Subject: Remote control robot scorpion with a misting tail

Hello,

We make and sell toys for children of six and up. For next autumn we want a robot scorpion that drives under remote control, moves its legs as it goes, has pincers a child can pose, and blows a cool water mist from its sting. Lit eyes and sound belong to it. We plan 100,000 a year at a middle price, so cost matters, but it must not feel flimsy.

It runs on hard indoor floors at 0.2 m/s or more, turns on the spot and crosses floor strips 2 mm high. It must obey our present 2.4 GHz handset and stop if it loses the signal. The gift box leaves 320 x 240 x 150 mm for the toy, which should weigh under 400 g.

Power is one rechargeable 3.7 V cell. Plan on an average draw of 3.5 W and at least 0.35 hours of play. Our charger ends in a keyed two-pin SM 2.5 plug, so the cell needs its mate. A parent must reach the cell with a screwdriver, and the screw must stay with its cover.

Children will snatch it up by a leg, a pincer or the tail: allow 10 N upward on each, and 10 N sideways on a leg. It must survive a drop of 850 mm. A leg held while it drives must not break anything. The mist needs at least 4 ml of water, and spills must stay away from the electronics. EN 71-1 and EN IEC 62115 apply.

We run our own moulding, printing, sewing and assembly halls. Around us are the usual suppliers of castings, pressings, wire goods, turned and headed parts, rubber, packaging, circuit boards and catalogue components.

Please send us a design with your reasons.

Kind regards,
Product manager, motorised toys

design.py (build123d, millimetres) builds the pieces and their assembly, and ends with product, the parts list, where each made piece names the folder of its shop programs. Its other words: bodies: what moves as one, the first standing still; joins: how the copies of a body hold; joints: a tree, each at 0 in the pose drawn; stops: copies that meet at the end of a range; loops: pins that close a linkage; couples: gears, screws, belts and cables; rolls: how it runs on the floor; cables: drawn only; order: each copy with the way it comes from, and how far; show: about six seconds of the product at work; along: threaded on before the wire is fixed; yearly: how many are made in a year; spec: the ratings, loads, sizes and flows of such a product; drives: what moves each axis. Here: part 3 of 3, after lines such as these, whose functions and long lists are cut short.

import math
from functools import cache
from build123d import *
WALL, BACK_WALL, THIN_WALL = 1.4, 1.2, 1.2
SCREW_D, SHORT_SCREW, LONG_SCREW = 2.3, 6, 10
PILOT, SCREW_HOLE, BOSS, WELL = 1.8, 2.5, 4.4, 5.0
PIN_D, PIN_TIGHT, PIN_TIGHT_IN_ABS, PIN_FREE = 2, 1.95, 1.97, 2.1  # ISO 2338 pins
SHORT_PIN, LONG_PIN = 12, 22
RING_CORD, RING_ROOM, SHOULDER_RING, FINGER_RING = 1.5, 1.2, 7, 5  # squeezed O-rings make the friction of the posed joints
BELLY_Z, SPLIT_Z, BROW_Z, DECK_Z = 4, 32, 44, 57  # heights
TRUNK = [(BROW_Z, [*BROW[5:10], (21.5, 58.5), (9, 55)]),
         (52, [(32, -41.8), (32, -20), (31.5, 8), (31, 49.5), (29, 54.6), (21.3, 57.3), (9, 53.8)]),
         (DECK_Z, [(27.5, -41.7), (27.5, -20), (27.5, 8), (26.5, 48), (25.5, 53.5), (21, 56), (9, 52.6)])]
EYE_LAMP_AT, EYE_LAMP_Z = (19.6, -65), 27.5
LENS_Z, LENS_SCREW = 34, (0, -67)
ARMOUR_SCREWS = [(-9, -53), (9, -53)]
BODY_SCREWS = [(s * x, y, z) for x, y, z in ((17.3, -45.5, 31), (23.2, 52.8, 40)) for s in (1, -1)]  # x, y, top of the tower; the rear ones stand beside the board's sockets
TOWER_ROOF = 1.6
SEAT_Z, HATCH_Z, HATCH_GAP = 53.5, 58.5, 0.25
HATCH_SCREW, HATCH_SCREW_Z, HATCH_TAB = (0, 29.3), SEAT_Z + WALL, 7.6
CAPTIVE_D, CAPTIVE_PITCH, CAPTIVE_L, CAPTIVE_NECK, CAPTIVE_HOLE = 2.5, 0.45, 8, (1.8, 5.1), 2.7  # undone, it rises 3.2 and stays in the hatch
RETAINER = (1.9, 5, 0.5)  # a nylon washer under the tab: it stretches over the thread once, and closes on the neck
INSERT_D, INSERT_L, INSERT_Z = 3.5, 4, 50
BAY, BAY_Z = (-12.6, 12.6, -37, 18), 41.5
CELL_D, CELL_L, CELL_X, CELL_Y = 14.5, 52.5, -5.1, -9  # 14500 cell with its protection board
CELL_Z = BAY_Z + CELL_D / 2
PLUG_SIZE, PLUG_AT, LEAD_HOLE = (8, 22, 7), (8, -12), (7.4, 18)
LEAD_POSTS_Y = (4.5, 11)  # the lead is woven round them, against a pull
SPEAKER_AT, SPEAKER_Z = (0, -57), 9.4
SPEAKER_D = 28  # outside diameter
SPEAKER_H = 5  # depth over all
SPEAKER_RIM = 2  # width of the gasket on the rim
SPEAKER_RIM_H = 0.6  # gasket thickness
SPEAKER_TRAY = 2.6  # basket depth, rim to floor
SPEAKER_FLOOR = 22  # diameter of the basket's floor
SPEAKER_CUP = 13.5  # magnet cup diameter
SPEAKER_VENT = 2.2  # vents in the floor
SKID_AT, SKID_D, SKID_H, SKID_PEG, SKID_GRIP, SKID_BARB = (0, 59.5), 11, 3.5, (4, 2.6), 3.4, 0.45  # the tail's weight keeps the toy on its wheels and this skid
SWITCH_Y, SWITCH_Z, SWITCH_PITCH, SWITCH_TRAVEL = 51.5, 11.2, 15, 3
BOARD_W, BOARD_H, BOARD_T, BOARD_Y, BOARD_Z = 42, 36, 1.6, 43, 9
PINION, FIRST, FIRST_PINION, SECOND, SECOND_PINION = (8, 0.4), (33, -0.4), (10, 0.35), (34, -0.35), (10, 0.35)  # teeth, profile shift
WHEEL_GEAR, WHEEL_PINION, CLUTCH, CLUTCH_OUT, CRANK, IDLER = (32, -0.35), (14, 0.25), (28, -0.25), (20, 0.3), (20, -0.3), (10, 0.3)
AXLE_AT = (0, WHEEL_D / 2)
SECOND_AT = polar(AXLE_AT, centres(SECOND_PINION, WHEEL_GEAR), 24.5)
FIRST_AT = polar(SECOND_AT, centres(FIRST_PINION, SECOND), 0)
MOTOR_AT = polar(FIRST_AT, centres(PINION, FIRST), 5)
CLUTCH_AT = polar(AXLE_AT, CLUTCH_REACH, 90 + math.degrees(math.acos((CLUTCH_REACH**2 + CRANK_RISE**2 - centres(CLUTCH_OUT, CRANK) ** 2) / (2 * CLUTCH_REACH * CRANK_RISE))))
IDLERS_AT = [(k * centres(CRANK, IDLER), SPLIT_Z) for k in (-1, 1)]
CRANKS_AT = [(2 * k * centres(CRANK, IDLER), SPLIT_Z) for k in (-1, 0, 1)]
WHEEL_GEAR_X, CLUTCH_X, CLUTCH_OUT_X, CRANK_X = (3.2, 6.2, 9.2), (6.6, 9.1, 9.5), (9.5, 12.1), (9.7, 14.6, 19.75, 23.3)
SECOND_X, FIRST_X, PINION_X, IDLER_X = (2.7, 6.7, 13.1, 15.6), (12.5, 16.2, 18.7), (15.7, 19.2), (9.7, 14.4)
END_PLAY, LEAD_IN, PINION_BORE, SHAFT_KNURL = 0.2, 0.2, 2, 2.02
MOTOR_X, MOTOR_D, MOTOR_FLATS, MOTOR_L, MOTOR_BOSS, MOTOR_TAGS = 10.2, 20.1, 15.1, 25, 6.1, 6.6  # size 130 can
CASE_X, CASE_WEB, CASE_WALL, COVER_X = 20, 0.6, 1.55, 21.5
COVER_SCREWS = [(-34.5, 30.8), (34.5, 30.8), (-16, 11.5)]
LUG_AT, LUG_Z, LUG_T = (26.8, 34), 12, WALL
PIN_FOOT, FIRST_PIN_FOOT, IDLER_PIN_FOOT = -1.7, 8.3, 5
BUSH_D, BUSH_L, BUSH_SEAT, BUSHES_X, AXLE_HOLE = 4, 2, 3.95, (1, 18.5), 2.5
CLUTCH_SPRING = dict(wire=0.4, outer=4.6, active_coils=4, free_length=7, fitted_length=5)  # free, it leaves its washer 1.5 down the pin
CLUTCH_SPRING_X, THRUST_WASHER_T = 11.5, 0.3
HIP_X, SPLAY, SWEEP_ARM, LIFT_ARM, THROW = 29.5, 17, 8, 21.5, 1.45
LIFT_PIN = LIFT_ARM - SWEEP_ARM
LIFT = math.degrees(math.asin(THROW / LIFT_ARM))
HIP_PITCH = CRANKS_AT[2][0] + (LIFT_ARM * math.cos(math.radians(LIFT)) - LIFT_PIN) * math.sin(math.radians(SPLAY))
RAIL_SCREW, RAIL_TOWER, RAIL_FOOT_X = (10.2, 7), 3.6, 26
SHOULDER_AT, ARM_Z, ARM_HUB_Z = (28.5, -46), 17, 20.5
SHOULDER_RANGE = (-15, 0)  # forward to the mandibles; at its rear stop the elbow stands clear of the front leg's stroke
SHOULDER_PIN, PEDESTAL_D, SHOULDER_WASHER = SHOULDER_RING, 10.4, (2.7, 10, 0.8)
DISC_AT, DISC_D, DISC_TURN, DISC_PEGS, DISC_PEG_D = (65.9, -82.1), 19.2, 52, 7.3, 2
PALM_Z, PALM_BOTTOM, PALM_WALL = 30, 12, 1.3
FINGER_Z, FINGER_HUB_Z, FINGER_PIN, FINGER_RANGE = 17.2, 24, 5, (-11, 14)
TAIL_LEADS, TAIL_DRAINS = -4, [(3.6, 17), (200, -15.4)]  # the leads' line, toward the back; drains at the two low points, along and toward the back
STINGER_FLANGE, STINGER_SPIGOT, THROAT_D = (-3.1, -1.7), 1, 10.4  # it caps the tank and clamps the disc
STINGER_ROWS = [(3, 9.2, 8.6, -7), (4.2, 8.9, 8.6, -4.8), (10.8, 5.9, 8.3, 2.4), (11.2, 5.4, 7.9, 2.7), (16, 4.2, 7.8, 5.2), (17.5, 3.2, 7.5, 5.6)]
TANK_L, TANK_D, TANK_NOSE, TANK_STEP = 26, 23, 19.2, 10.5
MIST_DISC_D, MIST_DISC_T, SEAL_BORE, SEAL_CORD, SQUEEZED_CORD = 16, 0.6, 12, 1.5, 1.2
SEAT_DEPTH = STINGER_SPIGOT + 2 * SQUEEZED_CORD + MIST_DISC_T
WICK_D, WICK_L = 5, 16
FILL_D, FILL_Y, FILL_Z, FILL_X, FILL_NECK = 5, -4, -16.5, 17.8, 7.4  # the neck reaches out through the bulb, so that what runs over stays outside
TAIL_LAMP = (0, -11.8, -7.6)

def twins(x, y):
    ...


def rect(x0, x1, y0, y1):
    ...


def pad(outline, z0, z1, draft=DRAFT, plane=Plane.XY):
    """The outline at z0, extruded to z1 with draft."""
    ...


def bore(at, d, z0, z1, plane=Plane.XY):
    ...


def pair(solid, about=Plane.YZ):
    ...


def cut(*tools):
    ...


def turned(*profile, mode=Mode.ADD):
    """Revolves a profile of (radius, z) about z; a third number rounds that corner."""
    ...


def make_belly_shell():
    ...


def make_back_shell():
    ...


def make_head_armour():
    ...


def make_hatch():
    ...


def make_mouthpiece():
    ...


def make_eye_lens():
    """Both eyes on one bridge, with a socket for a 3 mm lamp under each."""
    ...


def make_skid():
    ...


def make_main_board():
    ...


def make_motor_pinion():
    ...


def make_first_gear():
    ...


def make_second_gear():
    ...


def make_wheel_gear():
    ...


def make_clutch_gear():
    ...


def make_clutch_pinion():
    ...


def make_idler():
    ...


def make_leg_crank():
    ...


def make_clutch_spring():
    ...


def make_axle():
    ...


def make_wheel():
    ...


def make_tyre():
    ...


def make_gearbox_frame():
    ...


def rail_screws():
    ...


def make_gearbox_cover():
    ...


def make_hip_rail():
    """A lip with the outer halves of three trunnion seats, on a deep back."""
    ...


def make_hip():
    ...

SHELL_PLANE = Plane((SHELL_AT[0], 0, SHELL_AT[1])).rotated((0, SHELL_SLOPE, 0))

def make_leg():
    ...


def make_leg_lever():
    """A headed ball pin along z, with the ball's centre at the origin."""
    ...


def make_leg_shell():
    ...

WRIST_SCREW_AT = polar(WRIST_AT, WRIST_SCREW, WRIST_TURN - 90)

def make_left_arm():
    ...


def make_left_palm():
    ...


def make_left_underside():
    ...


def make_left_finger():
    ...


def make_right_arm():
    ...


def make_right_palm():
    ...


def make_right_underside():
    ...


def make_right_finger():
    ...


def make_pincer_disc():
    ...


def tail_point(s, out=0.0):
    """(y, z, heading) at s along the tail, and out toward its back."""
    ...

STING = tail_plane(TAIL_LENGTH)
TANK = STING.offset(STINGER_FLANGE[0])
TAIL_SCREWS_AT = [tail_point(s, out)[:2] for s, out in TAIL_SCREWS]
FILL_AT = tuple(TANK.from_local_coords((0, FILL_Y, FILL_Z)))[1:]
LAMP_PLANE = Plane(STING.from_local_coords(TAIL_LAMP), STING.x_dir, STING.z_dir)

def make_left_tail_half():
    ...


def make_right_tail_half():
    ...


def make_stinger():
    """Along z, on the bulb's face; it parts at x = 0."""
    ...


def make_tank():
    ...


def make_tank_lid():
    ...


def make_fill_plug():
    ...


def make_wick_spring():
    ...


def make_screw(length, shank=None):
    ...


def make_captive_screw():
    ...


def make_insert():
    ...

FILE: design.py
def make_pin(length):
    r = PIN_D / 2
    with BuildPart() as pin:
        turned((0, 0), (r - 0.2, 0), (r, 0.2), (r, length - 0.2), (r - 0.2, length), (0, length))
    return pin.part


def make_washer(inner, outer, thickness):
    with BuildPart() as washer:
        turned(*rect(inner / 2, outer / 2, 0, thickness))
    return washer.part


def make_motor():
    with BuildPart() as motor:
        for less, top, length in ((0, 0, MOTOR_L - 5), (1, 5 - MOTOR_L, 5)):  # can, and plastic end cap
            with BuildSketch(Plane.XY.offset(top)):
                Circle((MOTOR_D - less) / 2)
                Rectangle(MOTOR_D + 1, MOTOR_FLATS - less, mode=Mode.INTERSECT)
            extrude(amount=-length)
        fillet(motor.faces().sort_by(Axis.Z)[-1].edges(), 0.9)
        add([bore((0, 0), MOTOR_BOSS, 0, 1.6), bore((0, 0), MOTOR_BOSS, -MOTOR_L, -MOTOR_L - 1.5)])
        add(pair(pad(rect(MOTOR_TAGS - 0.2, MOTOR_TAGS + 0.2, -1, 1), -MOTOR_L, -MOTOR_L - 3, 0)))
        cut(bore((0, 0), PIN_D + 0.04, 2, -2.6))
    return motor.part


def make_motor_shaft():
    with BuildPart() as shaft:
        turned((0, -2.5), (1, -2.5), (1, 4.5), (SHAFT_KNURL / 2, 4.5), (SHAFT_KNURL / 2, 8.8), (0.8, 9), (0, 9))
    return shaft.part


def make_speaker_basket():
    a, b, g = SPEAKER_D / 2 - SPEAKER_RIM - 0.8, SPEAKER_FLOOR / 2, -SPEAKER_RIM_H
    with BuildPart() as basket:
        with BuildSketch(Plane.XZ):  # 0.5 mm sheet, pressed to a tray with a flat rim
            with BuildLine():
                Polyline((0, -SPEAKER_TRAY), (b, -SPEAKER_TRAY), (a, g), (SPEAKER_D / 2, g), (SPEAKER_D / 2, g - 0.5), (a + 0.5, g - 0.5), (b + 0.4, -SPEAKER_TRAY - 0.5), (0, -SPEAKER_TRAY - 0.5), close=True)
            make_face()
        revolve(axis=Axis.Z)
        with PolarLocations((SPEAKER_CUP + SPEAKER_FLOOR) / 4, 6):
            Cylinder(SPEAKER_VENT / 2, 100, mode=Mode.SUBTRACT)
        with Locations((0, 0, -SPEAKER_H)):
            Cylinder(SPEAKER_CUP / 2, SPEAKER_H - SPEAKER_TRAY, align=(Align.CENTER, Align.CENTER, Align.MIN))  # the magnet in its cup
        fillet(basket.edges().group_by(Axis.Z)[0], 0.5)
    return basket.part


def make_speaker_cone():
    a, g, c = SPEAKER_D / 2 - SPEAKER_RIM, -SPEAKER_RIM_H, SPEAKER_CUP * 0.36
    roll, low = 0.07 * SPEAKER_D, -SPEAKER_TRAY + 0.6
    with BuildPart() as cone:
        with BuildSketch(Plane.XZ):  # rim, roll, cone and dome: one curve drawn twice, 0.25 mm apart
            with BuildLine():
                for up in (0, 0.25):
                    Line((a - 0.02, g + up), (a - 0.8, g + up))
                    ThreePointArc((a - 0.8, g + up), (a - 0.8 - roll / 2, g + up + 0.1 * roll), (a - 0.8 - roll, g + up))
                    Line((a - 0.8 - roll, g + up), (c, low + up))
                    ThreePointArc((c, low + up), (c / 2, low + up + 0.19 * c), (0, low + up + 0.25 * c))
                Line((a - 0.02, g), (a - 0.02, g + 0.25))
                Line((0, low + 0.25 * c), (0, low + 0.25 * c + 0.25))
            make_face()
        revolve(axis=Axis.Z)
    return cone.part


def make_speaker_gasket():
    with BuildPart() as gasket:
        Cylinder(SPEAKER_D / 2, SPEAKER_RIM_H, align=(Align.CENTER, Align.CENTER, Align.MAX))
        Cylinder(SPEAKER_D / 2 - SPEAKER_RIM, SPEAKER_RIM_H, align=(Align.CENTER, Align.CENTER, Align.MAX), mode=Mode.SUBTRACT)
    return gasket.part


def make_speaker_terminals():
    wide = (SPEAKER_FLOOR - SPEAKER_CUP) / 2 - 0.6
    with BuildPart() as terminals:
        with Locations((0, -(SPEAKER_FLOOR + SPEAKER_CUP) / 4, -SPEAKER_TRAY - 0.5)):
            Box(SPEAKER_CUP * 0.38, wide, 0.6, align=(Align.CENTER, Align.CENTER, Align.MAX))
        with Locations((-SPEAKER_CUP * 0.1, -(SPEAKER_FLOOR + SPEAKER_CUP) / 4, -SPEAKER_TRAY - 1.1), (SPEAKER_CUP * 0.1, -(SPEAKER_FLOOR + SPEAKER_CUP) / 4, -SPEAKER_TRAY - 1.1)):
            Cylinder(min(wide, SPEAKER_CUP * 0.2) * 0.4, 0.2, align=(Align.CENTER, Align.CENTER, Align.MAX))  # solder
    return terminals.part


def make_switch_body():
    with BuildPart() as body:
        add([pad(rect(-9.8, 9.8, -2.9, 2.9), 0, 0.5, 0), pad(rect(-5.2, 5.2, -2.9, 2.9), 0.5, 5.5, 0)])
        add([pad(rect(x - 0.5, x + 0.5, -0.2, 0.2), 5.5, 8.5, 0) for x in (-3, 0, 3)])
        cut(*pair(bore((SWITCH_PITCH / 2, 0), SCREW_HOLE, 0, 0.5)), pad(rect(-1.55 - SWITCH_TRAVEL / 2, 1.55 + SWITCH_TRAVEL / 2, -1.6, 1.6), 0, 2, 0))
    return body.part


def make_switch_knob():
    with BuildPart() as knob:
        add(pad(rect(-1.5, 1.5, -1.5, 1.5), 1.95, -8.7, 0))
    return knob.part


def make_lamp():
    with BuildPart() as lamp:
        turned((0, 0), (1.9, 0), (1.9, 1), (1.5, 1), (1.5, 3.66), (0, 3.66))
        with Locations((0, 0, 3.66)):
            Sphere(1.5, 0, 90, align=(Align.CENTER, Align.CENTER, Align.MIN))
        add(pair(pad(rect(1, 1.5, -0.25, 0.25), 0, -4, 0)))
    return lamp.part


def make_cell():
    with BuildPart() as cell:
        Cylinder(CELL_D / 2, CELL_L)
        chamfer(cell.edges().filter_by(GeomType.CIRCLE), 0.5)
    return cell.part


def make_cell_plug():
    w, length, h = PLUG_SIZE
    with BuildPart() as plug:
        add([pad(rect(-w / 2, w / 2, -length / 2, length / 2), 0, h - 2, 0), pad(rect(-1.5, 1.5, -4, 7), h - 2, h, 0)])  # housings and latch
    return plug.part


def make_mist_disc():
    with BuildPart() as disc:
        turned(*rect(0, MIST_DISC_D / 2, 0, MIST_DISC_T))
    return disc.part


def make_o_ring(inner, cord):
    with BuildPart() as ring:
        Torus((inner + cord) / 2, cord / 2)
    return ring.part


def make_wick():
    with BuildPart() as wick:
        turned(*rect(0, WICK_D / 2, 0, WICK_L))
    return wick.part


# ---------------------------------------------------------------- where everything sits

SIDES = {"left": Location(), "right": Rot(0, 0, 180)}
SHAFTS = [side * Plane.YZ.location for side in SIDES.values()]
BOARD = Plane((0, BOARD_Y, BOARD_Z + BOARD_H / 2), (-1, 0, 0), (0, 1, 0))
UP, DOWN = (0, 0, 1), (0, 0, -1)


def meshed(at, gear, mate_at, mate, mate_angle):
    """The angle at which a gear's teeth lie in the gaps of its mate."""
    way = math.degrees(math.atan2(at[1] - mate_at[1], at[0] - mate_at[0]))
    return way + 180 + 180 / gear[0] - (mate_angle - way) * mate[0] / gear[0]


CRANK_ANGLES = (0, 180, 0)  # tripod gait: the middle leg is up while its neighbours are down
IDLER_ANGLES = [meshed(at, IDLER, CRANKS_AT[1], CRANK, CRANK_ANGLES[1]) for at in IDLERS_AT]
CLUTCH_ANGLE = meshed(CLUTCH_AT, CLUTCH_OUT, CRANKS_AT[1], CRANK, CRANK_ANGLES[1])
WHEEL_ANGLE = meshed(AXLE_AT, WHEEL_PINION, CLUTCH_AT, CLUTCH, CLUTCH_ANGLE)
SECOND_ANGLE = meshed(SECOND_AT, SECOND_PINION, AXLE_AT, WHEEL_GEAR, WHEEL_ANGLE)
FIRST_ANGLE = meshed(FIRST_AT, FIRST_PINION, SECOND_AT, SECOND, SECOND_ANGLE)
MOTOR_ANGLE = meshed(MOTOR_AT, PINION, FIRST_AT, FIRST, FIRST_ANGLE)


def on_shafts(*axes, x=0.0, angles=(0, 0, 0, 0)):
    """Places on these axes, first on the left side and then on the right."""
    return [side * Pos(*at, x) * Rot(0, 0, angle) for side in SHAFTS for at, angle in zip(axes, angles)]


def facing(at, way):
    return Plane(at, z_dir=way).location


HIPS = [side * Pos(HIP_X, k * HIP_PITCH, SPLIT_Z) * Rot(0, 0, k * SPLAY) for side in SIDES.values() for k in (-1, 0, 1)]
LEGS = [hip * Pos(LIFT_PIN, 0, 0) * Rot(0, LIFT * math.cos(math.radians(angle)), 0) for hip, angle in zip(HIPS, CRANK_ANGLES * 2)]
LEG_NAMES = ["left front", "left middle", "left rear", "right rear", "right middle", "right front"]
SHOULDERS, DISCS = twins(*SHOULDER_AT), twins(*DISC_AT)
EYE_LAMPS = [Pos(*at, EYE_LAMP_Z - 1) for at in twins(*EYE_LAMP_AT)]
SPEAKER = Pos(*SPEAKER_AT, SPEAKER_Z) * Rot(180, 0, 0)  # its terminals toward the board
STINGER_LAMP = LAMP_PLANE.location
FILL_PLUG = Plane((-FILL_X, *FILL_AT), -TANK.y_dir, (-1, 0, 0)).location
DISC_Z = SQUEEZED_CORD - SEAT_DEPTH

if __name__ == "__main__":
    short_screw, long_screw, short_pin, long_pin = make_screw(SHORT_SCREW), make_screw(LONG_SCREW), make_pin(SHORT_PIN), make_pin(LONG_PIN)
    motor, motor_shaft, motor_pinion, first_gear, second_gear = make_motor(), make_motor_shaft(), make_motor_pinion(), make_first_gear(), make_second_gear()
    wheel_gear, axle, wheel, tyre, cover, rail = make_wheel_gear(), make_axle(), make_wheel(), make_tyre(), make_gearbox_cover(), make_hip_rail()
    clutch_gear, clutch_pinion, clutch_spring, crank, idler = make_clutch_gear(), make_clutch_pinion(), make_clutch_spring(), make_leg_crank(), make_idler()
    hip, leg, lever, leg_shell = make_hip(), make_leg(), make_leg_lever(), make_leg_shell()
    disc, lamp, seal = make_pincer_disc(), make_lamp(), make_o_ring(SEAL_BORE, SEAL_CORD)
    thrust_washer, large_washer = make_washer(2.2, 5, THRUST_WASHER_T), make_washer(*SHOULDER_WASHER)
    shoulder_ring, finger_ring, bush = make_o_ring(SHOULDER_RING, RING_CORD), make_o_ring(FINGER_RING, RING_CORD), make_washer(PIN_D + 0.03, BUSH_D, BUSH_L)
    tank = TANK.location
    assembly = Compound(children=[
        Location() * make_belly_shell(),  # Belly shell-1
        Location() * make_back_shell(),  # Back shell-1
        Location() * make_head_armour(),  # Head armour-1
        Location() * make_hatch(),  # Hatch-1
        Location() * make_mouthpiece(),  # Mouthpiece-1
        Location() * make_eye_lens(),  # Eye lens-1
        Pos(*SKID_AT, SKID_H) * make_skid(),  # Skid-1
        *[facing((x, y, z - TOWER_ROOF), DOWN) * long_screw for x, y, z in BODY_SCREWS],  # Body screw
        *[facing((*at, BROW_Z - BACK_WALL), DOWN) * short_screw for at in ARMOUR_SCREWS],  # Armour screw
        facing((*LENS_SCREW, LENS_Z - WALL), DOWN) * short_screw,  # Lens screw-1
        Pos(*HATCH_SCREW, HATCH_SCREW_Z) * make_captive_screw(),  # Hatch screw-1
        Pos(*HATCH_SCREW, SEAT_Z - RETAINER[2] - 0.1) * make_washer(*RETAINER),  # Retaining washer-1
        Pos(*HATCH_SCREW, INSERT_Z) * make_insert(),  # Hatch insert-1
        BOARD.location * make_main_board(),  # Main board-1
        Pos(CELL_X, CELL_Y, CELL_Z) * Rot(90, 0, 0) * make_cell(),  # Cell-1
        Pos(*PLUG_AT, BAY_Z) * make_cell_plug(),  # Cell plug-1
        SPEAKER * make_speaker_basket(),  # Speaker basket-1
        SPEAKER * make_speaker_cone(),  # Speaker cone-1
        SPEAKER * make_speaker_gasket(),  # Speaker gasket-1
        SPEAKER * make_speaker_terminals(),  # Speaker terminals-1
        Pos(0, SWITCH_Y, SWITCH_Z) * make_switch_body(),  # Power switch-1
        Pos(-SWITCH_TRAVEL / 2, SWITCH_Y, SWITCH_Z) * make_switch_knob(),  # Switch knob-1
        *[Pos(*at, SWITCH_Z + 0.5) * short_screw for at in twins(SWITCH_PITCH / 2, SWITCH_Y)],  # Switch screw
        *[place * lamp for place in EYE_LAMPS],  # Eye lamp
        SHAFTS[0] * make_gearbox_frame(),  # Gearbox frame-1
        *[place * cover for place in SHAFTS],  # Gearbox cover
        *[place * long_screw for place in on_shafts(*COVER_SCREWS, x=COVER_X)],  # Gearbox screw

        *[Pos(*at, LUG_Z + LUG_T) * short_screw for s in (1, -1) for at in twins(LUG_AT[0], s * LUG_AT[1])],  # Foot screw
        *[place * motor for place in on_shafts(MOTOR_AT, x=MOTOR_X, angles=[90])],  # Motor
        *[place * motor_shaft for place in on_shafts(MOTOR_AT, x=MOTOR_X)],  # Motor shaft
        *[place * motor_pinion for place in on_shafts(MOTOR_AT, x=PINION_X[0], angles=[MOTOR_ANGLE])],  # Motor pinion
        *[place * first_gear for place in on_shafts(FIRST_AT, angles=[FIRST_ANGLE])],  # First gear
        *[place * second_gear for place in on_shafts(SECOND_AT, angles=[SECOND_ANGLE])],  # Second gear
        *[place * wheel_gear for place in on_shafts(AXLE_AT, angles=[WHEEL_ANGLE])],  # Wheel gear
        *[place * axle for place in on_shafts(AXLE_AT)],  # Axle
        *[side * Pos(*AXLE_AT, x) * bush for side in SHAFTS for x in BUSHES_X],  # Axle bush
        *[place * wheel for place in on_shafts(AXLE_AT)],  # Wheel
        *[place * tyre for place in on_shafts(AXLE_AT)],  # Tyre
        *[place * clutch_gear for place in on_shafts(CLUTCH_AT, angles=[CLUTCH_ANGLE])],  # Clutch gear
        *[place * clutch_pinion for place in on_shafts(CLUTCH_AT, angles=[CLUTCH_ANGLE])],  # Clutch pinion
        *[place * clutch_spring for place in on_shafts(CLUTCH_AT, x=CLUTCH_SPRING_X)],  # Clutch spring
        *[place * thrust_washer for place in on_shafts(CLUTCH_AT, x=CLUTCH_SPRING_X + CLUTCH_SPRING["fitted_length"])],  # Thrust washer
        *[place * crank for place in on_shafts(*CRANKS_AT, angles=CRANK_ANGLES)],  # Leg crank
        *[place * idler for place in on_shafts(*IDLERS_AT, angles=IDLER_ANGLES)],  # Idler
        *[place * long_pin for place in on_shafts(SECOND_AT, CLUTCH_AT, x=PIN_FOOT)],  # Gear pin
        *[place * short_pin for place in on_shafts(FIRST_AT, x=FIRST_PIN_FOOT)],  # First gear pin
        *[place * short_pin for place in on_shafts(*IDLERS_AT, x=IDLER_PIN_FOOT)],  # Idler pin
        *[place * rail for place in on_shafts((0, SPLIT_Z), (0, SPLIT_Z), angles=(0, 180))],  # Hip rail
        *[place * short_screw for place in on_shafts(*rail_screws(), x=RAIL_FOOT_X + WALL)],  # Rail screw
        *[place * hip for place in HIPS],  # Hip
        *[place * leg for place in LEGS],  # Leg
        *[place * facing((-LIFT_ARM, 0, 0), (1, 0, 0)) * lever for place in LEGS],  # Leg lever
        *[place * SHELL_PLANE.location * leg_shell for place in LEGS],  # Leg shell
        *[place * facing((0, -SHORT_PIN / 2, 0), (0, 1, 0)) * short_pin for place in LEGS],  # Leg pin
        Location() * make_left_arm(),  # Left arm-1
        Location() * make_right_arm(),  # Right arm-1
        Location() * make_left_palm(),  # Left palm-1
        Location() * make_right_palm(),  # Right palm-1
        Location() * make_left_underside(),  # Left pincer underside-1
        Location() * make_right_underside(),  # Right pincer underside-1
        Location() * make_left_finger(),  # Left finger-1
        Location() * make_right_finger(),  # Right finger-1
        *[Pos(*at, PALM_Z) * Rot(0, 0, angle) * disc for at, angle in zip(DISCS, (DISC_TURN, -DISC_TURN))],  # Pincer disc
        *[Pos(*at, FINGER_HUB_Z + RING_ROOM / 2) * finger_ring for at in DISCS],  # Finger friction ring
        *[facing((*at, ARM_Z - WALL), DOWN) * long_screw for pincer in zip(DISCS, twins(*WRIST_SCREW_AT)) for at in pincer],  # Pincer screw
        *[Pos(*at, ARM_HUB_Z + RING_ROOM / 2) * shoulder_ring for at in SHOULDERS],  # Shoulder friction ring
        *[Pos(*at, ARM_HUB_Z + RING_ROOM) * large_washer for at in SHOULDERS],  # Shoulder washer
        *[Pos(*at, ARM_HUB_Z + RING_ROOM + SHOULDER_WASHER[2]) * short_screw for at in SHOULDERS],  # Shoulder screw
        Location() * make_left_tail_half(),  # Left tail half-1
        Location() * make_right_tail_half(),  # Right tail half-1
        *[facing((-1 - WALL, *at), (-1, 0, 0)) * short_screw for at in TAIL_SCREWS_AT],  # Tail screw
        STING.location * make_stinger(),  # Stinger-1
        STINGER_LAMP * lamp,  # Stinger lamp-1
        tank * make_tank(),  # Water tank-1
        tank * Pos(0, 0, -TANK_L) * make_tank_lid(),  # Tank lid-1
        tank * Pos(0, 0, DISC_Z) * make_mist_disc(),  # Mist disc-1
        *[tank * Pos(0, 0, z) * seal for z in (SQUEEZED_CORD / 2 - SEAT_DEPTH, -SQUEEZED_CORD / 2 - STINGER_SPIGOT)],  # Disc seal
        tank * Pos(0, 0, DISC_Z - WICK_L) * make_wick(),  # Wick-1
        tank * Pos(0, 0, -TANK_L) * make_wick_spring(),  # Wick spring-1
        FILL_PLUG * make_fill_plug(),  # Fill plug-1
    ])


# ---------------------------------------------------------------- the product

def copies(name, *numbers):
    return [f"{name}-{n}" for n in numbers]


WHITE, BLACK, NATURAL = "#f4f4f2 plastic", "#18181a plastic", "#ece6d2 plastic"
MADE = [("ABS", WHITE, ["Belly shell", "Back shell", "Head armour", "Hatch", "Left arm", "Right arm", "Left palm", "Right palm", "Left pincer underside",
                        "Right pincer underside", "Left finger", "Right finger", "Left tail half", "Right tail half", "Water tank", "Tank lid"]),
        ("ABS", BLACK, ["Mouthpiece", "Gearbox frame", "Gearbox cover", "Wheel", "Hip", "Leg", "Pincer disc", "Stinger"]),
        ("acetal (POM)", NATURAL, ["First gear", "Wheel gear", "Clutch pinion", "Idler", "Skid"]), ("acetal (POM)", BLACK, ["Hip rail"]),
        ("PA6", NATURAL, ["Second gear", "Clutch gear", "Leg crank"]),
        ("PC", "#3c3e3e plastic", ["Leg shell"]), ("PC", "clear", ["Eye lens"]), ("TPE", "black rubber", ["Tyre"]), ("silicone", "white rubber", ["Fill plug"]),
        ("brass C360", "brass", ["Motor pinion"]), ("cold-heading steel C10C", "nickel", ["Axle"]), ("bolt steel 23MnB4", "zinc steel", ["Leg lever"]), ("spring steel", "steel", ["Clutch spring"]),
        ("stainless steel 304", "stainless steel", ["Wick spring"]), ("FR4", "green plastic", ["Main board"])]
MOTOR, SWITCH = "small brushed DC motor 130, 3.7 V, 13000 rpm, knurled shaft, with 100 nF across its terminals", "panel slide switch SPDT 19.6 x 5.8, 3 mm travel, 6 V 3 A"
LOUDSPEAKER = "small loudspeaker 28 x 5, 32 ohm, 0.25 W"
pieces = {name: {"folder": name.lower().replace(" ", "_"), "material": material, "finish": finish} for material, finish, names in MADE for name in names}
pieces |= {f"{use} screw": {"bought": f"TAPPING {SCREW_D}x{LONG_SCREW}"} for use in ("Body", "Gearbox", "Pincer")}
pieces |= {f"{use} screw": {"bought": f"TAPPING {SCREW_D}x{SHORT_SCREW}"} for use in ("Armour", "Lens", "Switch", "Foot", "Rail", "Shoulder", "Tail")}
pieces |= {f"{use} pin": {"bought": f"ISO2338 {PIN_D}x{length}"} for use, length in (("Gear", LONG_PIN), ("First gear", SHORT_PIN), ("Idler", SHORT_PIN))}
pieces |= {
    "Leg pin": {"bought": f"grooved pin ISO 8743 {PIN_D} x {SHORT_PIN}", "material": "steel", "finish": "steel", "grams": 0.29},  # its ridges, 2.1 across, are not drawn
    "Hatch screw": {"bought": f"captive pan head screw M{CAPTIVE_D} x {CAPTIVE_L}, cross recess, waisted shank", "material": "steel", "finish": "zinc steel", "grams": 0.4,
                    "threads": [{"male": True, "d": CAPTIVE_D, "pitch": CAPTIVE_PITCH, "from": [0, 0, -CAPTIVE_NECK[1]], "to": [0, 0, -CAPTIVE_L]}]},
    "Retaining washer": {"bought": f"nylon screw retaining washer M{CAPTIVE_D}", "material": "PA6", "finish": NATURAL, "grams": 0.01, "flexible": True},
    "Hatch insert": {"bought": f"INSERT M{CAPTIVE_D}x{INSERT_L}"},
    "Thrust washer": {"bought": "ISO7089 M2"},
    "Finger friction ring": {"bought": f"ORING {FINGER_RING}x{RING_CORD}", "material": "silicone", "finish": "white rubber"},
    "Shoulder friction ring": {"bought": f"ORING {SHOULDER_RING}x{RING_CORD}", "material": "silicone", "finish": "white rubber"},
    "Axle bush": {"bought": f"sintered bronze bush {PIN_D} x {BUSH_D} x {BUSH_L}", "material": "sintered bronze", "finish": "bronze", "grams": 0.13},
    "Shoulder washer": {"bought": "penny washer M2.5, 10 x 0.8", "material": "steel", "finish": "zinc steel", "grams": 0.46},
    "Motor": {"bought": MOTOR, "material": "steel", "finish": "zinc steel", "grams": 16.6},
    "Motor shaft": {"bought": MOTOR, "material": "steel", "finish": "steel", "grams": 0.27},
    "Power switch": {"bought": SWITCH, "material": "zinc steel", "finish": "zinc steel", "grams": 0.9},
    "Switch knob": {"bought": SWITCH, "material": "pom", "finish": "black plastic", "grams": 0.15},
    "Cell": {"bought": "lithium-ion battery 14500, 3.7 V 0.5 Ah, with a thermistor on its protection board, and a lead", "material": "steel", "finish": "#7ac943 plastic", "grams": 18},
    "Cell plug": {"bought": "keyed two-pin wire connector SM 2.5, plug and socket, 3 A", "material": "PA6", "finish": "black plastic", "grams": 0.8},
    "Speaker basket": {"bought": LOUDSPEAKER, "material": "zinc steel", "finish": "zinc steel", "grams": 5.2},
    "Speaker cone": {"bought": LOUDSPEAKER, "material": "paper or polyester film", "finish": "black", "grams": 0.16, "flexible": True},
    "Speaker gasket": {"bought": LOUDSPEAKER, "material": "grey board", "finish": "grey", "grams": 0.08},
    "Speaker terminals": {"bought": LOUDSPEAKER, "material": "epoxy board with solder pads", "finish": "green", "grams": 0.03},
    "Eye lamp": {"bought": "LED 3", "finish": "red plastic"},
    "Stinger lamp": {"bought": "LED 3", "finish": "red plastic"},
    "Mist disc": {"bought": "perforated piezo atomiser disc 16 mm, 110 kHz, 0.7 W", "material": "stainless steel", "finish": "stainless steel", "grams": 0.6},
    "Disc seal": {"bought": f"ORING {SEAL_BORE}x{SEAL_CORD}", "material": "silicone", "finish": "white rubber"},
    "Wick": {"bought": "cotton humidifier wick 5 mm, cut to length", "material": "felt", "finish": "white felt", "grams": 0.1},
}

bodies = {"frame": ["Belly shell-1"], "switch knob": ["Switch knob-1"]}
joints = [{"name": "power switch", "type": "slide", "on": "frame", "moves": "switch knob", "at": [0, SWITCH_Y, SWITCH_Z], "axis": [1, 0, 0], "range": [0, SWITCH_TRAVEL]}]
couples, loops, drives, stops = [], [], [], []
joins = [["Speaker gasket-1", "Belly shell-1", "glue"], ["Skid-1", "Belly shell-1", "snap"], ["Hatch insert-1", "Back shell-1", "press"], ["Stinger lamp-1", "Right tail half-1", "glue"],
         ["Fill plug-1", "Water tank-1", "press"]]
joins += [[part, "Water tank-1", "glue"] for part in ("Tank lid-1", "Stinger-1", "Right tail half-1")]  # solvent cement all round these seams keeps the inside of the tail dry
gearbox_steps, gearbox_sides, wheel_steps, leg_steps, arm_steps = [{"put": ["Gearbox frame-1"]}], [], [], [], []


def hinge(name, on, members, at, axis, **more):
    bodies[name] = members
    joints.append({"name": name, "type": "hinge", "on": on, "moves": name, "at": list(at), "axis": list(axis), **more})


def put(what, way, travel=40):
    return {"put": [what] if isinstance(what, str) else what, "from": list(way), "travel": travel}


for n, (side, shafts) in enumerate(zip(SIDES, SHAFTS), 1):
    out, back = ((1, 0, 0), (-1, 0, 0))[:: 3 - 2 * n]
    on_axis = lambda at, x: (shafts * Pos(*at, x)).position
    two, three = (2 * n - 1, 2 * n), range(3 * n - 2, 3 * n + 1)
    hinge(f"{side} wheel", "frame", [f"{name}-{n}" for name in ("Axle", "Wheel gear", "Wheel", "Tyre")], on_axis(AXLE_AT, CASE_X), (1, 0, 0))
    drives.append({"joint": f"{side} wheel", "by": [f"Motor-{n}", f"Motor shaft-{n}"], "rated": 0.025, "peak": 0.045, "speed": 1100, "brake": False})  # 44.9 to 1; the peak at the bridge's limit
    train = [("second gear", [f"Second gear-{n}"], SECOND_AT, SECOND_X[2], SECOND_PINION, "wheel", f"Wheel gear-{n}", WHEEL_GEAR),  # each with the gear that it meshes with
             ("first gear", [f"First gear-{n}"], FIRST_AT, FIRST_X[1], FIRST_PINION, "second gear", f"Second gear-{n}", SECOND),
             ("rotor", [f"Motor pinion-{n}", f"Motor shaft-{n}"], MOTOR_AT, MOTOR_X, PINION, "first gear", f"First gear-{n}", FIRST),
             ("clutch", [f"Clutch gear-{n}", f"Clutch pinion-{n}", f"Clutch spring-{n}", f"Thrust washer-{n}"], CLUTCH_AT, CLUTCH_X[1], CLUTCH, "wheel", f"Wheel gear-{n}", WHEEL_PINION),
             ("middle crank", [f"Leg crank-{three[1]}"], CRANKS_AT[1], CRANK_X[1], CRANK, "clutch", f"Clutch pinion-{n}", CLUTCH_OUT)]
    for k in (0, 1):
        end = LEG_NAMES[three[2 * k] - 1].split()[1]
        train += [(f"{end} idler", [f"Idler-{two[k]}"], IDLERS_AT[k], CRANK_X[0], IDLER, "middle crank", f"Leg crank-{three[1]}", CRANK),
                  (f"{end} crank", [f"Leg crank-{three[2 * k]}"], CRANKS_AT[2 * k], CRANK_X[1], CRANK, f"{end} idler", f"Idler-{two[k]}", IDLER)]
    for name, members, at, x, gear, mate_joint, mate, mate_gear in train:
        hinge(f"{side} {name}", "frame", members, on_axis(at, x), (1, 0, 0))
        couples.append({"follows": f"{side} {name}", "drive": f"{side} {mate_joint}", "ratio": -mate_gear[0] / gear[0], "between": [members[0], mate]})
    pins = [*copies("Gear pin", *two), f"First gear pin-{n}", *copies("Idler pin", *two)]
    inner_bush, outer_bush = copies("Axle bush", *two)
    joins += [[part, "Gearbox frame-1", "press"] for part in (*pins, inner_bush)] + [[outer_bush, f"Gearbox cover-{n}", "press"]]
    joins += [[f"{a}-{n}", f"{b}-{n}", "press"] for a, b in (("Motor pinion", "Motor shaft"), ("Wheel gear", "Axle"), ("Wheel", "Axle"), ("Tyre", "Wheel"))]
    joins += [[f"Eye lamp-{n}", "Eye lens-1", "glue"], [f"Pincer disc-{n}", f"{side.title()} palm-1", "glue"]]
    gearbox_steps += [put([*pins, inner_bush], out), {"group": f"{side} motor", "steps": [{"put": [f"Motor-{n}", f"Motor shaft-{n}"]}, put(f"Motor pinion-{n}", out, 10)]}]
    # Each face of the frame is loaded and closed while it looks up, with the motor of the other side, which its cover holds.
    gearbox_sides += [put(f"@{list(SIDES)[2 - n]} motor", out, 50),
                      {"group": f"{side} axle", "steps": [{"put": [f"Axle-{n}"]}, put(f"Wheel gear-{n}", back, 15)]}, put(f"@{side} axle", out),
                      *[put(f"{name}-{n}", out) for name in ("Clutch gear", "Clutch pinion", "Clutch spring", "Thrust washer", "Second gear", "First gear")],
                      put(copies("Idler", *two), out), put(copies("Leg crank", *three), out),
                      {"group": f"{side} cover", "steps": [{"put": [f"Gearbox cover-{n}"]}, put(outer_bush, back, 15)]}, put(f"@{side} cover", out), put(copies("Gearbox screw", *three), out)]
    wheel_steps += [{"group": f"{side} wheel", "steps": [{"put": [f"Wheel-{n}"]}, put(f"Tyre-{n}", out, 10)]}, put(f"@{side} wheel", out, 15)]
    for k in three:
        name, hip_at, leg_at = LEG_NAMES[k - 1], HIPS[k - 1], Plane(LEGS[k - 1])
        hinge(f"{name} sweep", "frame", [f"Hip-{k}"], hip_at.position, UP)
        hinge(f"{name} lift", f"{name} sweep", [f"{part}-{k}" for part in ("Leg", "Leg lever", "Leg pin", "Leg shell")], leg_at.origin, leg_at.y_dir)
        loops.append({"between": [f"{name} crank", f"{name} lift"], "type": "slot", "along": [1, 0, 0], "at": list(leg_at.from_local_coords((-LIFT_ARM, 0, 0))), "axis": list(UP)})
        joins += [[f"{part}-{k}", f"Leg-{k}", "press"] for part in ("Leg pin", "Leg lever")] + [[f"Leg shell-{k}", f"Leg-{k}", "glue"]]
        leg_steps += [{"group": f"{name} leg", "steps": [{"put": [f"Leg-{k}"]}, put(f"Hip-{k}", -leg_at.x_dir, 30), put(f"Leg pin-{k}", leg_at.y_dir, 15), put(f"Leg lever-{k}", -leg_at.x_dir, 20),
                                                         put(f"Leg shell-{k}", Plane(LEGS[k - 1] * SHELL_PLANE.location).z_dir, 20)]}]
    # With this face up, the legs stand in their sockets and seats, steadied by a comb, until the rails are on.
    leg_steps += [put([f"@{LEG_NAMES[k - 1]} leg"], out, 15) for k in (three[1], three[0], three[2])]
    leg_steps += [put(f"Hip rail-{two[0]}", UP, 15), {"put": [f"Hip rail-{two[1]}"], "path": [[2.4 * out[0], 0, -0.5], [0, 0, -30]]}, put(copies("Rail screw", *range(4 * n - 3, 4 * n + 1)), out, 10)]
    arm, palm, underside, finger = (f"{side.title()} {part}-1" for part in ("arm", "palm", "pincer underside", "finger"))
    hinge(f"{side} shoulder", "frame", [arm, palm, underside, f"Pincer disc-{n}", f"Finger friction ring-{n}", *copies("Pincer screw", *two)], (*SHOULDERS[n - 1], ARM_HUB_Z), (0, 0, out[0]),
          range=list(SHOULDER_RANGE), holds_by=[f"Shoulder friction ring-{n}", arm])
    hinge(f"{side} finger", f"{side} shoulder", [finger], (*DISCS[n - 1], ARM_HUB_Z), (0, 0, out[0]), range=list(FINGER_RANGE), holds_by=[f"Finger friction ring-{n}", finger])
    stops += [{"joint": f"{side} shoulder", "at": at, "between": [arm, "Belly shell-1"]} for at in SHOULDER_RANGE]
    stops += [{"joint": f"{side} finger", "at": at, "between": [finger, palm]} for at in FINGER_RANGE]
    arm_steps += [{"group": f"{side} arm", "steps": [{"put": [palm]}, put(f"Pincer disc-{n}", UP, 10), *[put(part, DOWN, 20) for part in (f"Finger friction ring-{n}", finger, arm, underside, copies("Pincer screw", *two))]]},
                  put(f"@{side} arm", UP), *[put(f"Shoulder {part}-{n}", UP, 20) for part in ("friction ring", "washer", "screw")]]

JET, LEFT, RIGHT = tuple(TANK.z_dir), (1, 0, 0), (-1, 0, 0)
order = [
    {"put": ["Belly shell-1"]}, put("Skid-1", DOWN, 10), put([f"Speaker {part}-1" for part in ("basket", "cone", "gasket", "terminals")], UP),
    put(["Power switch-1", "Switch knob-1"], UP), put(copies("Switch screw", 1, 2), UP),
    {"group": "gearbox", "steps": gearbox_steps + gearbox_sides + wheel_steps + leg_steps}, put("@gearbox", UP, 50), put(copies("Foot screw", 1, 2, 3, 4), UP),
    put("Main board-1", UP), put("Mouthpiece-1", UP), *arm_steps,
    {"group": "tail", "steps": [
        {"put": ["Right tail half-1"]},
        {"group": "atomiser", "steps": [{"put": ["Water tank-1"]}, *[put(part, JET, 15) for part in ("Disc seal-1", "Mist disc-1", "Disc seal-2", "Stinger-1")],
                                        *[put(part, -TANK.z_dir, 30) for part in ("Wick-1", "Wick spring-1", "Tank lid-1")]]},
        put("@atomiser", LEFT), put("Stinger lamp-1", LEFT), put("Left tail half-1", LEFT), put(copies("Tail screw", 1, 2, 3, 4), RIGHT), put("Fill plug-1", RIGHT, 20)]},
    put("@tail", UP),
    {"group": "back", "steps": [
        {"put": ["Back shell-1"]}, put("Hatch insert-1", DOWN, 20), put("Head armour-1", UP, 20), put(copies("Armour screw", 1, 2), DOWN, 20), put("Eye lens-1", DOWN, 20), put("Lens screw-1", DOWN, 20), put(copies("Eye lamp", 1, 2), DOWN, 20)]},
    {"put": ["@back"], "path": [[0, 0, 28], [0, -160, 0]]}, put(copies("Body screw", 1, 2, 3, 4), DOWN, 50),
    put("Cell-1", UP, 25), put("Cell plug-1", UP, 25), put("Retaining washer-1", UP, 10),
    {"put": ["Hatch-1"], "turn": {"at": [0, TRUNK[1][1][0][1], SEAT_Z], "axis": [1, 0, 0], "angle": 15}, "path": [[0, 2.8, 1.5], [0, 0, 12]]}, put("Hatch screw-1", UP, 20),
]

# Sockets on the board as (x, z), JST series and poles: no two are alike, so that each lead has one place
SERIES = {"XH": (2.5, 9.8), "PH": (2, 8), "ZH": (1.5, 5.6)}  # pitch, and height with the plug in; they carry 3, 2 and 1 A
UPPER_ROW, LOWER_ROW = 41.5, 33.5
SOCKETS = {"tail": (14, UPPER_ROW, "PH", 4), "cell": (4.3, UPPER_ROW, "XH", 2), "switch": (-5.4, UPPER_ROW, "XH", 3), "eyes": (-15.2, UPPER_ROW, "ZH", 4),
           "right motor": (8.5, LOWER_ROW, "PH", 3), "left motor": (-8.6, LOWER_ROW, "PH", 2), "speaker": (-15.8, LOWER_ROW, "ZH", 2)}
WIRE_D, AERIAL_AT = 0.9, (-17.4, 20)


def wire(pole, *points):
    """One lead through these points; even poles are red, odd ones black."""
    ways = [(Vector(b) - Vector(a)).normalized() for a, b in zip([points[0], *points], [*points[1:], points[-1]])]
    return {"d": WIRE_D, "finish": "black rubber" if pole % 2 else "red rubber", "through": [["frame", list(Vector(p)), list(way)] for p, way in zip(points, ways)]}


def to_socket(name, pole, over_the_board=True):
    """A lead's way into its plug; a pair in a plug of three takes the outer poles."""
    x, z, series, poles = SOCKETS[name]
    (pitch, height), face = SERIES[series], BOARD_Y + BOARD_T
    x -= pitch * (pole * (2 if poles == 3 else 1) - (poles - 1) / 2)
    hop = [(x * 0.75, BOARD_Y - 3, 47.5), (x * 0.75, face + 6, 48.2), (x * 0.75, face + 10.5, 45.5)] if over_the_board else []
    return [*hop, (x, face + max(height + 3, 11.5), z + 0.5), (x, face + height, z)]


def along_the_back(x, z):
    return [(x, y, z) for y in (-22, 5, 32)]


cables = [wire(1, (AERIAL_AT[0], BOARD_Y + BOARD_T, AERIAL_AT[1]), (-18, 47.5, 22), (-19.7, 48.3, 32), (-20, 48.5, 47))]  # the quarter-wave aerial ends free
for pole, s in enumerate((1, -1)):
    tag_x, motor_y, tag_z = MOTOR_L + 3 - MOTOR_X, MOTOR_AT[0], MOTOR_AT[1] + s * MOTOR_TAGS
    notch = (motor_y + 3.6 * pole, MOTOR_AT[1] + MOTOR_TAGS)
    round_the_boss = [(tag_x + 0.5, motor_y + 5, tag_z + 2), (tag_x + 0.5, motor_y + 6, MOTOR_AT[1]), (tag_x + 0.8, notch[0] + 0.5, notch[1] - 1)]
    riser = [(tag_x, motor_y, tag_z), *round_the_boss * pole, (COVER_X + 0.8, *notch), (25.4 + pole, 32.5 + pole, 28), (25.4 + pole, 33, 39)]
    cables.append(wire(pole, *[(-x, y, z) for x, y, z in riser], (-22 - pole, 35, 45), *to_socket("left motor", pole)))
    cables.append(wire(pole, *[(x, -y, z) for x, y, z in riser], (22, -29, 44 + pole), *along_the_back(18, 44 + pole), *to_socket("right motor", pole)))
    cables.append(wire(pole, (1.35 * s, SPEAKER_AT[1] + 9, SPEAKER_Z + 3.9), (s - 4, -46, 22), (s - 9, -42.5, 35), (-16, -35, 37.5 + pole), *along_the_back(-16, 42.5 + pole), *to_socket("speaker", pole)))
    for k, (x, y) in enumerate(twins(*EYE_LAMP_AT)):
        lane = 2 * k + pole
        cables.append(wire(pole, (x + 1.25 * s, y, EYE_LAMP_Z - 5), (x * 0.8 + s, y + 2, 19.5), (x * 0.3 + s, -56, 24), (lane - 9, -44, 37), (-17.5, -35, 36 + lane), *along_the_back(-17.5, 42 + lane), *to_socket("eyes", lane)))
    cables.append(wire(pole, (-3 * pole, SWITCH_Y, SWITCH_Z + 8.5), (-2 * pole, SWITCH_Y + 3, 27), *to_socket("switch", pole, False)))
    cables.append(wire(pole, (CELL_X + 3.5, CELL_Y - CELL_L / 2, CELL_Z + 3 + s), (1.5, BAY[2] + 1, CELL_Z + 3 + s), (PLUG_AT[0] + s, -32, 47), (PLUG_AT[0] + s, PLUG_AT[1] - PLUG_SIZE[1] / 2, 44)))
    weave = [(LEAD_HOLE[0] + side, y, BAY_Z + 1.5 + pole) for side, y in zip((1.9, -1.9), LEAD_POSTS_Y)]
    cables.append(wire(pole, (PLUG_AT[0] + s, PLUG_AT[1] + PLUG_SIZE[1] / 2, 44), *weave, (LEAD_HOLE[0] + 0.5 * s, LEAD_HOLE[1], 43.2), (7 + s, 28, 43.5), *to_socket("cell", pole)))
    over_tank = [(-6, -TANK_L - 14), (9.5, -TANK_L - 9), (12.5, -TANK_L - 1), (12.5, -TANK_STEP - 1), (11.6, -5), (10, -2.4), (MIST_DISC_D / 2, -2.1)]  # under the last screw's boss first
    under_tank = [(-9.5, -TANK_L - 10), (-12.8, -TANK_L - 1), (-12.8, -TANK_STEP - 2), (TAIL_LAMP[1], TAIL_LAMP[2] - 4 - STINGER_FLANGE[0])]
    for k, (x, way) in enumerate(((0.5 * s, over_tank), (1.5 * s, under_tank))):  # to the disc, and to the lamp
        spine = [(x, *tail_point(along, TAIL_LEADS)[:2]) for along in (-7, -1, *range(10, 170, 16))]
        cables.append(wire(pole, *to_socket("tail", 2 * k + pole, False)[::-1], *spine, *[TANK.from_local_coords((x, y, z)) for y, z in way]))

product = {
    "name": "Remote control toy robot scorpion with mist",
    "yearly": 100000,
    "pieces": pieces, "bodies": bodies, "joins": joins, "joints": joints, "stops": stops, "loops": loops, "couples": couples, "drives": drives,
    "rolls": {"along": [0, -1, 0], "wheels": [["left wheel", "Tyre-1"], ["right wheel", "Tyre-2"]]},
    # VBAT, 3.7 V, 2 A at most: cell - plug - J1 - resettable fuse - power switch (J2); it feeds the dual H-bridge, the mist coil, the speaker and the lamps.
    # +3V0, 30 mA: regulator on VBAT; it feeds the controller and the 2.4 GHz receiver.
    # Left motor (0.5 A, limited to 0.75 A): bridge A, J3. Right motor: bridge B, J4. Speaker: Q2, J5. Eye lamps: Q3, J6. Mist disc (Q1 and the tapped coil, 0.3 A) and stinger lamp (Q3): J7.
    # The switch cuts all power. There are no brakes, encoders or sensors.
    # The controller's program must stop the motors when the signal is lost, and the mist after 30 s; it is left out, as are handset, dropper and charger
    "cables": cables,
    "order": order,
    "show": [{"light": True, "seconds": 0.5}, {"move": {"roll": 300}, "seconds": 2.5, "steady": True},
             {"move": {"left finger": FINGER_RANGE[0], "right finger": FINGER_RANGE[0]}, "seconds": 0.8},
             {"move": {"left shoulder": -14, "right shoulder": -14, "left finger": FINGER_RANGE[1], "right finger": FINGER_RANGE[1]}, "seconds": 0.8},
             {"move": {"roll": 0, "left shoulder": 0, "right shoulder": 0, "left finger": 0, "right finger": 0}, "seconds": 2}],
    "spec": {"grams": 280, "volts": 3.7, "watts": 3.5, "run_hours": 0.35, "use": "toy", "drop_mm": 850,
             "loads": [*[{"on": copy, "newtons": 10, "way": list(UP)} for copy in ("Leg shell-1", "Leg shell-2", "Left palm-1", "Left tail half-1")],  # snatched up by a limb: three times its weight
                       {"on": "Leg shell-5", "newtons": 10, "way": [0, 1, 0]}],
             "flows": [{"of": "air", "in": list(TANK.from_local_coords((0, 0, 1))), "out": list(STING.from_local_coords((0, 0, STINGER_ROWS[0][0]))), "bore": 3}]},  # the mist
}
